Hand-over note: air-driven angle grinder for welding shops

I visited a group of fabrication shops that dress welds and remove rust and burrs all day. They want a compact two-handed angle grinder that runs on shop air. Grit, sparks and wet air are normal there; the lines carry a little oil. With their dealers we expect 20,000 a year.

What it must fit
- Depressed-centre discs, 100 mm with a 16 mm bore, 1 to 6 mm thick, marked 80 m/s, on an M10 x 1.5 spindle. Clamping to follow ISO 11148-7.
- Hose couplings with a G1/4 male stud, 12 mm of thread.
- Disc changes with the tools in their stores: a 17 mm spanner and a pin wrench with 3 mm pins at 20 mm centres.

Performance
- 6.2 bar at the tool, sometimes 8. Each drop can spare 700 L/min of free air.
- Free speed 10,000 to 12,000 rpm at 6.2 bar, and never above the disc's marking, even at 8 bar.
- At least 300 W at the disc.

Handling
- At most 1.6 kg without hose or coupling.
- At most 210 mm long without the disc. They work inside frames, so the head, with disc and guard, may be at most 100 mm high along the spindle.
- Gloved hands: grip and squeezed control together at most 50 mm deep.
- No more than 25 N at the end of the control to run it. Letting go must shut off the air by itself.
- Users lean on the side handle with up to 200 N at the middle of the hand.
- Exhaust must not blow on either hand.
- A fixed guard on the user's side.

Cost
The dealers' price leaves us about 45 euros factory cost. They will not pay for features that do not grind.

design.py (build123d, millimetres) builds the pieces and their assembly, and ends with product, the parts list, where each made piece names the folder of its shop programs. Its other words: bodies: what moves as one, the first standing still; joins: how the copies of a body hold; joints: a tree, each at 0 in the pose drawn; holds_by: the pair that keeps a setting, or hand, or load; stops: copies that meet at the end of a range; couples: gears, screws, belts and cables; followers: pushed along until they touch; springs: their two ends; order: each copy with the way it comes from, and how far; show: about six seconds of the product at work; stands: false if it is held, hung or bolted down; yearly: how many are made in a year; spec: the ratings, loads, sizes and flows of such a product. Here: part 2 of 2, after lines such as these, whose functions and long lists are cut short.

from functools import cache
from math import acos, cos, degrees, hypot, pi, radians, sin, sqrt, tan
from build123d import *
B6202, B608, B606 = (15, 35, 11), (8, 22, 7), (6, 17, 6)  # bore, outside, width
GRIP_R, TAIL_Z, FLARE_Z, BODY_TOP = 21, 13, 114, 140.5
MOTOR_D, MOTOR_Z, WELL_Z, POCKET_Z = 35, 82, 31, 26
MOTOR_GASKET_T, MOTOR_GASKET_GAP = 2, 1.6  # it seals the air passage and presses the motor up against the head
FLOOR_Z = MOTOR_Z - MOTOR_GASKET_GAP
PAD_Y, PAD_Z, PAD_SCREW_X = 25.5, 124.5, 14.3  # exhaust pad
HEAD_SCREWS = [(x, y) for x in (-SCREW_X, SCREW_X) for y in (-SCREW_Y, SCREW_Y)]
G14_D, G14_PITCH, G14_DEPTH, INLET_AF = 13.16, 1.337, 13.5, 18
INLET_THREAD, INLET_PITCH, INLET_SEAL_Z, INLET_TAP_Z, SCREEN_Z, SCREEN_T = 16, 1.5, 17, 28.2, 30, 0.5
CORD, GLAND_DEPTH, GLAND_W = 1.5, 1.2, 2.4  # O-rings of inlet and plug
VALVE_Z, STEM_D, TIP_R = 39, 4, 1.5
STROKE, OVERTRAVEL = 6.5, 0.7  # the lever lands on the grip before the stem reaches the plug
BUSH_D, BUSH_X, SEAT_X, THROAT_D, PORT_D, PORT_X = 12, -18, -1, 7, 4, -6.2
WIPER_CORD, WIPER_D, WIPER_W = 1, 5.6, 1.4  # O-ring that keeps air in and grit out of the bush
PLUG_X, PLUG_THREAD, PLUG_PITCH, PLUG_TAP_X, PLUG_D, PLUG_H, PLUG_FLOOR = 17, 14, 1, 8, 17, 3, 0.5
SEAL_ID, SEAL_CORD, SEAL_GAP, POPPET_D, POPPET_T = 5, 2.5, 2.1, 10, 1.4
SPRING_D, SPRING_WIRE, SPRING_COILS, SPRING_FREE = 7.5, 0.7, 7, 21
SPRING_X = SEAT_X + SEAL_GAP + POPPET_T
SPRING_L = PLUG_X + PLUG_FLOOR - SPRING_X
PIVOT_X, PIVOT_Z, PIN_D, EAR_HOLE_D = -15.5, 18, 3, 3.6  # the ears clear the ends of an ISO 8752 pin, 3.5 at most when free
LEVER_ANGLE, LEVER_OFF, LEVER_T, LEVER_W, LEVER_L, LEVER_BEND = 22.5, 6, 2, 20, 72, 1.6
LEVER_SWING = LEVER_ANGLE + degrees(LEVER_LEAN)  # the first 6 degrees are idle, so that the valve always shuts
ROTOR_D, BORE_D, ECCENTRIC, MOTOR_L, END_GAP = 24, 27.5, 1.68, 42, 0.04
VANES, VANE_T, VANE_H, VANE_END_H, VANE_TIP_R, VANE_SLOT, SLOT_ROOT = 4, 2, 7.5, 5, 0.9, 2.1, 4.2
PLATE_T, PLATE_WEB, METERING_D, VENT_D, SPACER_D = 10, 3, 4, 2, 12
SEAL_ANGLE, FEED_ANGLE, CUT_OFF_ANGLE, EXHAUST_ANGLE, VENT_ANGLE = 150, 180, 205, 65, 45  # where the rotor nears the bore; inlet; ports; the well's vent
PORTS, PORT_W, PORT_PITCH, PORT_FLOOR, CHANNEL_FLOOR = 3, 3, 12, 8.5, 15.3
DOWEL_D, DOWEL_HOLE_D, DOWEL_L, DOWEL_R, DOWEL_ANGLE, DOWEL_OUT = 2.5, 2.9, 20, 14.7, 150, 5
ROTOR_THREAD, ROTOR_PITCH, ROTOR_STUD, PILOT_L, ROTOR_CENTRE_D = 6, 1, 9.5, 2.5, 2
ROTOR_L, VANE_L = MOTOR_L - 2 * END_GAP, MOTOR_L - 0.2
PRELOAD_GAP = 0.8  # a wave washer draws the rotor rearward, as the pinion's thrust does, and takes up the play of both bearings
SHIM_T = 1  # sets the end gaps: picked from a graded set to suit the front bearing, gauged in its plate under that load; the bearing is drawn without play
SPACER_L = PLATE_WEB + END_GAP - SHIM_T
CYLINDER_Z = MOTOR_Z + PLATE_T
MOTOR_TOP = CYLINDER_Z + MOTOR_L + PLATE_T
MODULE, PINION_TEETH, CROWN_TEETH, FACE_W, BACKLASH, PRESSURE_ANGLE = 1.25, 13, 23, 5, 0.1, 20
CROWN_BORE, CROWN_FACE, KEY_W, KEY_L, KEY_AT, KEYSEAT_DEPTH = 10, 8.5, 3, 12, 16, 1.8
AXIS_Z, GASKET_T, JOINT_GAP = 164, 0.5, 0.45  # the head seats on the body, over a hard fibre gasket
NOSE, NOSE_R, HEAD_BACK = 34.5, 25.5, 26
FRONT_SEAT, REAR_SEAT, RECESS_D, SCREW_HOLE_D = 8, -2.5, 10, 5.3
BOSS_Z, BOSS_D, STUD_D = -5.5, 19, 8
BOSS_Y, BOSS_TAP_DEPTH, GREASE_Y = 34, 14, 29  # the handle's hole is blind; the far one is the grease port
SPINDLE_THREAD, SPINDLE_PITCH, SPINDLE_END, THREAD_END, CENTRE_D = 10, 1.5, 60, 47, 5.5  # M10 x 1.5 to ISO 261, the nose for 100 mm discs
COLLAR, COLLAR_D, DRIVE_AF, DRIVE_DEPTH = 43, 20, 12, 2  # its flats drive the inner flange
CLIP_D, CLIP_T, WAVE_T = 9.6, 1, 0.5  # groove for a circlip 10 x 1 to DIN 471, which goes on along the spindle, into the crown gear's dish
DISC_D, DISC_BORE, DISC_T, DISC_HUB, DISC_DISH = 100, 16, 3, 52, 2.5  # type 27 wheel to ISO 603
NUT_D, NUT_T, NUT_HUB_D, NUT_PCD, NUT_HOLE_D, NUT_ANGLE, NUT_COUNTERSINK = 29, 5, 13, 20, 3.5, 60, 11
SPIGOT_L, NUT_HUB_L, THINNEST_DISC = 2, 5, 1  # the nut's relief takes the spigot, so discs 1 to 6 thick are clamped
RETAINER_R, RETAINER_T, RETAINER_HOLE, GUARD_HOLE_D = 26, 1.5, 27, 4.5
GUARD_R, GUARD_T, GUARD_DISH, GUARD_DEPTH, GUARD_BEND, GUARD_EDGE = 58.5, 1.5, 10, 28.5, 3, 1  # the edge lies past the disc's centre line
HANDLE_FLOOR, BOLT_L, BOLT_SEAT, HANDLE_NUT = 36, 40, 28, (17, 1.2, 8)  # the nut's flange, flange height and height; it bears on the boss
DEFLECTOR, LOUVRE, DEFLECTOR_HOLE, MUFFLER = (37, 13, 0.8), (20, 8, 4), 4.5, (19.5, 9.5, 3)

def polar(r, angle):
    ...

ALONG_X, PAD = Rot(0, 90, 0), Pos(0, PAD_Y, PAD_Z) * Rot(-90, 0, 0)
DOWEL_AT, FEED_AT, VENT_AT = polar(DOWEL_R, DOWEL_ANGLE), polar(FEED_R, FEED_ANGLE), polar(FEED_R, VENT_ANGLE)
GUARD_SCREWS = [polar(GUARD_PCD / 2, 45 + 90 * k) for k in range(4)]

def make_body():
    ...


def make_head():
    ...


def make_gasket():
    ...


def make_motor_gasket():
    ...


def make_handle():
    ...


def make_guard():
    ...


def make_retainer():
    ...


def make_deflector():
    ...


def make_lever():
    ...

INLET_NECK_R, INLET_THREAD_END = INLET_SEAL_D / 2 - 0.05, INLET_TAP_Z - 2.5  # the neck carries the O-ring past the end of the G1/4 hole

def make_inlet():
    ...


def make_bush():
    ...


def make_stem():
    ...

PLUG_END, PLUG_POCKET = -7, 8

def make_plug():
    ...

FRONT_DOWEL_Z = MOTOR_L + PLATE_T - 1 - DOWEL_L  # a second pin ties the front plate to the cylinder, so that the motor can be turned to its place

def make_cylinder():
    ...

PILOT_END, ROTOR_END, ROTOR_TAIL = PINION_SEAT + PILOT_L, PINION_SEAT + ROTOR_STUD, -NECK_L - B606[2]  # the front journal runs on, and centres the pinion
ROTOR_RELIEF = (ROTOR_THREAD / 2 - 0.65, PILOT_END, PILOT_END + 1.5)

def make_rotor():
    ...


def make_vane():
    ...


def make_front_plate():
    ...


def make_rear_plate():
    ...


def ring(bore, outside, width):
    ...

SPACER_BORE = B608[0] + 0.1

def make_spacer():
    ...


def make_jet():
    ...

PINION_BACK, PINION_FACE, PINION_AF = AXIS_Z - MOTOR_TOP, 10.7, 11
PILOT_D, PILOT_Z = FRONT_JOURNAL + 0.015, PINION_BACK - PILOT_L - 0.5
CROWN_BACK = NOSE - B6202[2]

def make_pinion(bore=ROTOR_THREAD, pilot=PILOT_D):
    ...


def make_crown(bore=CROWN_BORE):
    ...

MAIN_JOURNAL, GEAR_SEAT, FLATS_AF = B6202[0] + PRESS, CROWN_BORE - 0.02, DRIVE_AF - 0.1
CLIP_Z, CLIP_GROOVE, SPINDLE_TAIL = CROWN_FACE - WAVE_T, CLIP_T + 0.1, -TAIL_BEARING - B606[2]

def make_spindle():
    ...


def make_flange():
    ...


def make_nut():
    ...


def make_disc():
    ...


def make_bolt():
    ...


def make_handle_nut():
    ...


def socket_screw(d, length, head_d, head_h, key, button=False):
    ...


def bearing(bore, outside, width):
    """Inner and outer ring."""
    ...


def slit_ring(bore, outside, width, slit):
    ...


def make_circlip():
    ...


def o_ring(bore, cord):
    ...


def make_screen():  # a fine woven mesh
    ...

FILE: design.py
def make_muffler():  # knitted wire
    with BuildPart() as muffler:
        with BuildSketch():
            RectangleRounded(*MUFFLER[:2], 2)
            with GridLocations(1.5, 1.5, 11, 5):
                Rectangle(1.2, 1.2, mode=Mode.SUBTRACT)
        extrude(amount=-MUFFLER[2])
    return muffler.part


def make_key():
    with BuildPart() as key:
        with BuildSketch(Plane.YZ):
            SlotOverall(KEY_L, KEY_W, rotation=90)
        extrude(amount=KEY_W)
    return key.part

def vane_reach(angle):
    """How far from the rotor's axis a vane's tip stands when it lies on the bore."""
    turn, nose = radians(angle - SEAL_ANGLE), VANE_T / 2
    return sqrt((BORE_D / 2 - nose) ** 2 - (ECCENTRIC * sin(turn)) ** 2) - ECCENTRIC * cos(turn) + nose - 0.02


VANE_ANGLES = [360 * k / VANES for k in range(VANES)]
B4, B5 = (4.1, 7.6, 0.9), (5.1, 9.2, 1.2)  # lock washers to DIN 127, pressed flat: bore, outside, thickness
A8 = (8.2, 13.9, 1)  # sealing ring to DIN 7603

if __name__ == "__main__":
    head, valve = Pos(0, 0, AXIS_Z), Pos(0, 0, VALVE_Z) * ALONG_X
    spindle = head * Rot(0, -90, 0)
    up = lambda z: Pos(0, 0, z)
    rotor, plates = up(CYLINDER_Z + END_GAP), (up(CYLINDER_Z + END_GAP + ROTOR_TAIL), up(MOTOR_TOP - B608[2]))
    seats = [head * Pos(x, y, FRONT_SEAT if x < 0 else REAR_SEAT) for x, y in HEAD_SCREWS]
    guard_seats = [spindle * Pos(x, y, NOSE + RETAINER_T + GUARD_T) for x, y in GUARD_SCREWS]
    main, front, small = bearing(*B6202), bearing(*B608), bearing(*B606)
    pad_seats, grease_seat = [PAD * Pos(x, 0, DEFLECTOR[2]) for x in (-PAD_SCREW_X, PAD_SCREW_X)], head * Pos(0, GREASE_Y, BOSS_Z) * Rot(-90, 0, 0)
    handle, dowel = head * Pos(0, -BOSS_Y, BOSS_Z) * Rot(90, 0, 0), slit_ring(1.5, DOWEL_D, DOWEL_L, 0.3)
    vane, head_washer, small_washer = make_vane(), slit_ring(*B5, 0.5), slit_ring(*B4, 0.5)
    long_screw, short_screw = socket_screw(5, 40, 8.5, 5, 4), socket_screw(5, 30, 8.5, 5, 4)
    guard_screw, pad_screw = socket_screw(4, 12, 7.6, 2.2, 2.5, True), socket_screw(4, 6, 7.6, 2.2, 2.5, True)
    assembly = Compound(children=[
        Pos() * make_body(),  # Body-1
        up(BODY_TOP + (JOINT_GAP - GASKET_T) / 2) * make_gasket(),  # Gasket-1
        head * make_head(),  # Head-1
        *[seat * head_washer for seat in seats],  # Head washer
        *[seat * up(B5[2]) * long_screw for seat in seats[:2]],  # Long head screw
        *[seat * up(B5[2]) * short_screw for seat in seats[2:]],  # Short head screw
        grease_seat * ring(*A8),  # Grease washer-1
        grease_seat * up(A8[2]) * socket_screw(STUD_D, 12, 14, 4.4, 5, True),  # Grease screw-1
        handle * make_handle(),  # Side handle-1
        handle * up(BOLT_SEAT) * make_bolt(),  # Handle bolt-1
        handle * make_handle_nut(),  # Handle nut-1
        PAD * make_muffler(),  # Muffler-1
        PAD * make_deflector(),  # Deflector-1
        *[seat * small_washer for seat in pad_seats],  # Deflector washer
        *[seat * up(B4[2]) * pad_screw for seat in pad_seats],  # Deflector screw
        Rot(0, 0, 20) * make_inlet(),  # Inlet bushing-1
        up(INLET_SEAL_Z + GLAND_W / 2) * o_ring(INLET_THREAD - 2, CORD),  # Inlet O-ring-1
        up(SCREEN_Z) * make_screen(),  # Screen-1
        valve * up(BUSH_X) * Rot(0, 0, 90) * make_bush(),  # Valve bush-1
        valve * up(BUSH_X + WIPER_W / 2) * o_ring(STEM_D, WIPER_CORD),  # Stem O-ring-1
        valve * up(SEAT_X) * make_stem(),  # Valve stem-1
        valve * up(SEAT_X + SEAL_GAP / 2) * o_ring(SEAL_ID, SEAL_CORD),  # Valve O-ring-1
        valve * up(SPRING_X) * ring(SPRING_D - 2 * SPRING_WIRE, SPRING_D, SPRING_L),  # Valve spring-1
        valve * up(PLUG_X) * make_plug(),  # Valve plug-1
        valve * up(PLUG_X - GLAND_W / 2) * o_ring(PLUG_THREAD - 2, CORD),  # Plug O-ring-1
        Pos(PIVOT_X, 0, PIVOT_Z) * Rot(0, -LEVER_ANGLE, 0) * make_lever(),  # Lever-1
        Pos(PIVOT_X, LEVER_W / 2, PIVOT_Z) * Rot(90, 0, 0) * slit_ring(1.8, PIN_D, LEVER_W, 0.3),  # Lever pin-1
        up(FLOOR_Z + (MOTOR_GASKET_GAP - MOTOR_GASKET_T) / 2) * make_motor_gasket(),  # Motor gasket-1
        up(CYLINDER_Z) * make_rear_plate(),  # Rear plate-1
        Pos(*FEED_AT, MOTOR_Z) * make_jet(),  # Jet-1
        up(CYLINDER_Z) * make_cylinder(),  # Cylinder-1
        *[Pos(*DOWEL_AT, z) * dowel for z in (MOTOR_Z - DOWEL_OUT, CYLINDER_Z + FRONT_DOWEL_Z)],  # Locating pin
        up(CYLINDER_Z + MOTOR_L) * make_front_plate(),  # Front plate-1
        rotor * make_rotor(),  # Rotor-1
        *[Rot(0, 0, a) * Pos(vane_reach(a), 0, CYLINDER_Z + (MOTOR_L - VANE_L) / 2) * vane for a in VANE_ANGLES],  # Vane
        rotor * up(ROTOR_L) * make_spacer(),  # Rotor spacer-1
        rotor * up(ROTOR_L + SPACER_L) * ring(SPACER_BORE, SPACER_D, SHIM_T),  # Rotor shim-1
        plates[0] * up(B606[2]) * ring(12.5, 16.8, PRELOAD_GAP),  # Preload washer-1
        plates[0] * small[0],  # Small bearing inner ring-1
        plates[0] * small[1],  # Small bearing outer ring-1
        plates[1] * front[0],  # Front bearing inner ring-1
        plates[1] * front[1],  # Front bearing outer ring-1
        head * Rot(0, 180, 0) * make_pinion(),  # Pinion-1
        spindle * make_spindle(),  # Spindle-1

        spindle * make_crown(),  # Crown gear-1
        spindle * Pos(GEAR_SEAT / 2 - KEYSEAT_DEPTH, 0, KEY_AT) * make_key(),  # Key-1
        spindle * up(CLIP_Z) * ring(10.2, 16, WAVE_T),  # Wave washer-1
        spindle * up(CLIP_Z - CLIP_T) * make_circlip(),  # Circlip-1
        spindle * up(CROWN_BACK) * main[0],  # Main bearing inner ring-1
        spindle * up(CROWN_BACK) * main[1],  # Main bearing outer ring-1
        spindle * up(SPINDLE_TAIL) * small[0],  # Small bearing inner ring-2
        spindle * up(SPINDLE_TAIL) * small[1],  # Small bearing outer ring-2
        spindle * up(NOSE) * make_retainer(),  # Bearing retainer-1
        spindle * up(NOSE + RETAINER_T) * make_guard(),  # Guard-1
        *[seat * small_washer for seat in guard_seats],  # Guard washer
        *[seat * up(B4[2]) * guard_screw for seat in guard_seats],  # Guard screw
        spindle * up(COLLAR) * make_flange(),  # Inner flange-1
        spindle * up(DISC_HUB) * make_disc(),  # Grinding disc-1
        spindle * up(DISC_HUB + DISC_T) * Rot(0, 0, NUT_ANGLE) * make_nut(),  # Flange nut-1
    ])


def made(folder, material, finish, *threads):
    return {"folder": folder, "material": material, "finish": finish, **({"threads": list(threads)} if threads else {})}


def bought(name, finish="blackened steel", **more):
    return {"bought": name, "finish": finish, **more}


def thread(male, d, pitch, start, end):
    return {"male": male, "d": d, "pitch": pitch, "from": start, "to": end}


def put(way, travel, *copies):
    return {"put": list(copies), "from": way, "travel": travel}


def group(name, first, *then):
    return {"group": name, "steps": [{"put": [first]}, *then]}


def copies(name, count):
    return [f"{name}-{k + 1}" for k in range(count)]


def rings(name, k=1):
    return f"{name} bearing inner ring-{k}", f"{name} bearing outer ring-{k}"


TOP, BELOW, BACK, FRONT, NEAR, FAR = [0, 0, 1], [0, 0, -1], [1, 0, 0], [-1, 0, 0], [0, -1, 0], [0, 1, 0]
RATIO = PINION_TEETH / CROWN_TEETH
product = {
    "name": "Pneumatic angle grinder, 100 mm",
    "yearly": 20000,
    "pieces": {
        "Body": made("body", "aluminium A380", "aluminium", thread(False, INLET_THREAD, INLET_PITCH, [0, 0, INLET_SEAL_Z + GLAND_W], [0, 0, INLET_TAP_Z]),
                     thread(False, PLUG_THREAD, PLUG_PITCH, [PLUG_X - GLAND_W, 0, VALVE_Z], [PLUG_TAP_X, 0, VALVE_Z])),
        "Head": made("head", "aluminium A380", "aluminium"),
        "Gasket": made("gasket", "card", "#8a5a30 plastic"),  # brown oil-proof fibre jointing
        "Motor gasket": made("motor_gasket", "rubber NBR", "black rubber"),
        "Side handle": made("side_handle", "PVC", "black plastic"),
        "Guard": made("guard", "steel DC01", "black paint"),
        "Bearing retainer": made("bearing_retainer", "steel DC01", "blackened steel"),
        "Deflector": made("deflector", "steel DC01", "blackened steel"),
        "Lever": made("lever", "structural steel S355", "zinc steel"),

        "Inlet bushing": made("inlet_bushing", "free-cutting steel 11SMnPb30", "blackened steel", thread(True, INLET_THREAD, INLET_PITCH, [0, 0, INLET_SEAL_Z + GLAND_W], [0, 0, INLET_THREAD_END]),
                              thread(False, G14_D, G14_PITCH, [0, 0, 0], [0, 0, G14_DEPTH])),
        "Valve bush": made("valve_bush", "brass C360", "brass"),
        "Valve stem": made("valve_stem", "stainless steel 303", "#3b3d40 paint"),  # a baked-on PTFE film for dry running; the stem is drawn over it
        "Valve spring": made("valve_spring", "spring steel", "steel"),
        "Valve plug": made("valve_plug", "free-cutting steel 11SMnPb30", "blackened steel", thread(True, PLUG_THREAD, PLUG_PITCH, [0, 0, PLUG_END], [0, 0, -GLAND_W])),
        "Cylinder": made("cylinder", "alloy steel 42CrMo4", "steel"),
        "Rotor": made("rotor", "alloy steel 42CrMo4", "steel", thread(True, ROTOR_THREAD, ROTOR_PITCH, [0, 0, ROTOR_RELIEF[2]], [0, 0, ROTOR_END])),
        "Vane": made("vane", "phenolic laminate", "#7a4a22 plastic"),
        "Front plate": made("front_plate", "steel C45", "steel"),
        "Rear plate": made("rear_plate", "steel C45", "steel"),
        "Jet": made("jet", "brass C360", "brass"),
        "Rotor spacer": made("rotor_spacer", "steel C45", "steel"),
        "Pinion": made("pinion", "case-hardening steel 16MnCr5", "steel", thread(False, ROTOR_THREAD, ROTOR_PITCH, [0, 0, PINION_FACE], [0, 0, PILOT_Z])),
        "Crown gear": made("crown_gear", "case-hardening steel 16MnCr5", "steel"),
        "Spindle": made("spindle", "alloy steel 42CrMo4", "blackened steel", thread(True, SPINDLE_THREAD, SPINDLE_PITCH, [0, 0, THREAD_END], [0, 0, SPINDLE_END])),
        "Inner flange": made("inner_flange", "free-cutting steel 11SMnPb30", "blackened steel"),
        "Flange nut": made("flange_nut", "free-cutting steel 11SMnPb30", "blackened steel", thread(False, SPINDLE_THREAD, SPINDLE_PITCH, [0, 0, -NUT_HUB_L], [0, 0, NUT_T])),
        "Grinding disc": bought("depressed-centre grinding disc 100 x 3 x 16, 80 m/s", "#6b3a36 paint", material="aluminium oxide in resin", grams=55),
        **{f"{name} bearing {part} ring": bought(f"ball bearing {number} C3", "steel", material="bearing steel 100Cr6") for name, number in (("Main", "6202-ZZ"), ("Front", "608-2RS"), ("Small", "606-ZZ")) for part in ("inner", "outer")},
        "Long head screw": bought("ISO4762 M5x40"),
        "Short head screw": bought("ISO4762 M5x30"),
        **{f"{name} washer": bought(f"spring lock washer DIN 127 B{d}", material="spring steel") for name, d in (("Head", 5), ("Guard", 4), ("Deflector", 4))},
        "Grease washer": bought("sealing ring DIN 7603 A 8 x 14 x 1", "copper", material="copper"),
        "Grease screw": bought("ISO7380 M8x12"),
        "Handle bolt": bought(f"ISO4017 M8x{BOLT_L}", "zinc steel"),
        "Handle nut": bought("hexagon flange nut DIN 6923 M8", "zinc steel", material="cold-heading steel C10C", threads=[thread(False, STUD_D, 1.25, [0, 0, 0], [0, 0, HANDLE_NUT[2]])]),
        "Guard screw": bought("ISO7380 M4x12"),
        "Deflector screw": bought("ISO7380 M4x6"),
        "Lever pin": bought("spring pin ISO 8752 3 x 20", material="spring steel"),  # spring pins are 0.3 to 0.5 larger when free, and drawn as driven in
        "Locating pin": bought("spring pin ISO 8752 2.5 x 20", material="spring steel"),
        "Key": bought("parallel key DIN 6885 A 3 x 3 x 12", "steel", material="steel C45"),
        "Wave washer": bought("wave washer 10.2 x 16 x 0.2, free height 1.5", material="spring steel"),
        "Preload washer": bought("wave washer 12.5 x 16.8 x 0.2, free height 1.8, 25 N at 0.8", material="spring steel"),
        "Rotor shim": bought("precision shim ring 8.1 x 12 x 1, from a set of 0.9 to 1.1 in steps of 0.01", "steel", material="steel DC01"),
        "Circlip": bought("circlip DIN 471 10 x 1", material="spring steel", flexible=True),  # pliers spread it over the gear's seat
        "Screen": bought("wire mesh filter disc 14 mm", "stainless steel", material="stainless steel 304"),
        "Muffler": bought("knitted wire mesh silencer pad 3 mm", "stainless steel", material="stainless steel 304"),
        "Stem O-ring": bought("self-lubricating O-ring 4 x 1", "black rubber", material="rubber NBR"),
        "Inlet O-ring": bought("ORING 14x1.5", "black rubber", material="rubber NBR"),
        "Plug O-ring": bought("ORING 12x1.5", "black rubber", material="rubber NBR"),
        "Valve O-ring": bought("ORING 5x2.5", "black rubber", material="rubber NBR"),
    },
    "bodies": {
        "housing": ["Body-1"],
        "lever": ["Lever-1"],
        "valve": ["Valve stem-1", "Valve O-ring-1"],
        "rotor": ["Rotor-1", "Rotor spacer-1", "Rotor shim-1", "Pinion-1", rings("Front")[0], rings("Small")[0]],
        **{f"vane {k + 1}": [name] for k, name in enumerate(copies("Vane", VANES))},
        "spindle": ["Spindle-1", "Crown gear-1", "Key-1", "Wave washer-1", "Circlip-1", rings("Main")[0], rings("Small", 2)[0], "Inner flange-1", "Grinding disc-1", "Flange nut-1"],
    },
    "joins": [
        ["Side handle-1", "Handle bolt-1", "overmould"],
        ["Side handle-1", "Handle nut-1", "overmould"],
        *[[a, b, "press"] for a, b in (
            ("Valve bush-1", "Body-1"), ("Lever pin-1", "Body-1"), ("Locating pin-1", "Rear plate-1"), ("Locating pin-2", "Front plate-1"),
            (rings("Front")[0], "Rotor-1"), (rings("Front")[1], "Front plate-1"), (rings("Small")[0], "Rotor-1"),
            (rings("Main")[0], "Spindle-1"), (rings("Main")[1], "Head-1"), (rings("Small", 2)[0], "Spindle-1"))],
    ],
    "joints": [
        {"name": "lever", "type": "hinge", "on": "housing", "moves": "lever", "at": [PIVOT_X, 0, PIVOT_Z], "axis": FAR, "range": [0, LEVER_SWING], "holds_by": "hand"},
        {"name": "valve", "type": "slide", "on": "housing", "moves": "valve", "at": [SEAT_X, 0, VALVE_Z], "axis": BACK, "range": [0, STROKE + OVERTRAVEL]},
        {"name": "rotor", "type": "hinge", "on": "housing", "moves": "rotor", "at": [0, 0, CYLINDER_Z], "axis": TOP},
        *[{"name": f"vane {k + 1}", "type": "slide", "on": "rotor", "moves": f"vane {k + 1}", "at": [*polar(ROTOR_D / 2, a), CYLINDER_Z + MOTOR_L / 2], "axis": [*polar(1, a), 0],
           "range": [vane_reach(SEAL_ANGLE) - vane_reach(a), vane_reach(SEAL_ANGLE + 180) - vane_reach(a)], "holds_by": "load"} for k, a in enumerate(VANE_ANGLES)],
        {"name": "spindle", "type": "hinge", "on": "housing", "moves": "spindle", "at": [0, 0, AXIS_Z], "axis": FRONT},
    ],
    "stops": [{"joint": "lever", "at": 0, "between": ["Lever-1", "Body-1"]},
              {"joint": "lever", "at": LEVER_SWING, "between": ["Lever-1", "Body-1"]},
              {"joint": "valve", "at": 0, "between": ["Valve O-ring-1", "Valve bush-1"]},
              {"joint": "valve", "at": STROKE + OVERTRAVEL, "between": ["Valve stem-1", "Valve plug-1"]}],
    "couples": [{"follows": "spindle", "drive": "rotor", "ratio": RATIO, "between": ["Crown gear-1", "Pinion-1"]}],
    "followers": [{"joint": "valve", "between": ["Valve stem-1", "Lever-1"], "toward": -1},
                  # air under the vanes and their own mass push them out, not a spring
                  *[{"joint": f"vane {k + 1}", "between": [name, "Cylinder-1"], "toward": 1} for k, name in enumerate(copies("Vane", VANES))]],
    "springs": [{"copy": "Valve spring-1", "from": ["valve", [SPRING_X, 0, VALVE_Z]], "to": ["housing", [SPRING_X + SPRING_L, 0, VALVE_Z]]}],
    "order": [
        {"put": ["Body-1"]},  # what has a thread is screwed in, and O-rings are stretched on
        group("bush", "Valve bush-1", put(FRONT, 5, "Stem O-ring-1")), put(BACK, 45, "@bush"),
        group("valve", "Valve stem-1", put(FRONT, 35, "Valve O-ring-1")), put(BACK, 55, "@valve"),
        put(BACK, 25, "Valve spring-1"),
        group("plug", "Valve plug-1", put(FRONT, 10, "Plug O-ring-1")), put(BACK, 15, "@plug"),
        put(BELOW, 20, "Screen-1"),
        group("inlet", "Inlet bushing-1", put(TOP, 15, "Inlet O-ring-1")), put(BELOW, 20, "@inlet"),
        put(FRONT, 25, "Lever-1"), put(NEAR, 35, "Lever pin-1"),
        group("front end", "Front plate-1", put(TOP, 12, *rings("Front")), put(BELOW, 25, "Locating pin-2")),
        group("rear end", "Rear plate-1", put(BELOW, 25, "Locating pin-1")),
        group("motor", "Rotor-1", put(TOP, 25, "Rotor spacer-1"), put(TOP, 25, "Rotor shim-1"), put(TOP, 25, "@front end"), put(TOP, 15, "Pinion-1"),
              put(BELOW, 55, *copies("Vane", VANES)), put(BELOW, 55, "Cylinder-1"), put(BELOW, 20, "@rear end"),
              put(BELOW, 12, "Preload washer-1"), put(BELOW, 12, *rings("Small")), put(BELOW, 10, "Jet-1"), put(BELOW, 10, "Motor gasket-1")),
        put(TOP, 70, "@motor"),
        put(TOP, 20, "Gasket-1"), put(TOP, 20, "Head-1"),
        put(TOP, 35, *copies("Head washer", 4)), put(TOP, 65, *copies("Long head screw", 2), *copies("Short head screw", 2)),
        group("spindle", "Spindle-1", put(BACK, 60, *rings("Main")), put(TOP, 15, "Key-1"), put(BACK, 50, "Crown gear-1"),
              put(BACK, 30, "Wave washer-1"), put(BACK, 30, "Circlip-1"), put(BACK, 10, *rings("Small", 2))),
        put(FRONT, 60, "@spindle"),
        put(FRONT, 30, "Bearing retainer-1"), put(FRONT, 30, "Guard-1"),
        put(FRONT, 30, *copies("Guard washer", 4)), put(FRONT, 40, *copies("Guard screw", 4)),
        put(FAR, 10, "Muffler-1"), put(FAR, 10, "Deflector-1"), put(FAR, 10, *copies("Deflector washer", 2)), put(FAR, 12, *copies("Deflector screw", 2)),
        put(FAR, 10, "Grease washer-1"), put(FAR, 20, "Grease screw-1"),
        put(FRONT, 25, "Inner flange-1"), put(FRONT, 20, "Grinding disc-1"), put(FRONT, 15, "Flange nut-1"),
        group("handle", "Handle bolt-1", put(FAR, 25, "Handle nut-1"), put(NEAR, 40, "Side handle-1")), put(NEAR, 20, "@handle"),  # the handle is moulded round its bolt and nut
    ],
    "show": [{"move": {"lever": LEVER_SWING}, "seconds": 0.8}, {"move": {"rotor": 360 * 3 / RATIO}, "seconds": 4.4, "steady": True}, {"move": {"lever": 0}, "seconds": 0.8}],
    "stands": False,
    "spec": {
        "grams": 1400,
        "mates": [["Inlet bushing-1", "G1/4"], ["Spindle-1", "M10"]],
        "work": [{"drive": "lever", "by": "hand", "out": "valve", "travel": STROKE, "newtons": round(0.62 * pi / 4 * (SEAL_ID + SEAL_CORD) ** 2)}],
        "loads": [{"in": "Body-1", "bar": 6.2}, {"joint": "spindle", "newton_metres": 1.5}, {"on": "Side handle-1", "newtons": 200, "way": FRONT, "at": [0, -80, AXIS_Z + BOSS_Z]},
                  {"on": "Guard-1", "newtons": 100, "way": TOP, "at": [-NOSE - GUARD_DEPTH + 5, 0, AXIS_Z - GUARD_R]}],
        "flows": [  # one path: the vanes carry the air from the end of the first passage to the start of the second
            {"of": "air", "bar": 6.2, "in": [0, 0, 2], "out": [*FEED_AT, CYLINDER_Z + 5], "open": {"lever": LEVER_SWING, "valve": STROKE}, "shut": {"lever": 0, "valve": 0}, "bore": METERING_D},
            {"of": "air", "bar": 0.5, "in": [*polar(ROTOR_D / 2 + 2, EXHAUST_ANGLE), CYLINDER_Z + MOTOR_L / 2], "out": [0, PAD_Y + 1, PAD_Z + 2], "bore": PORT_W}],  # slots of this width
    },
}
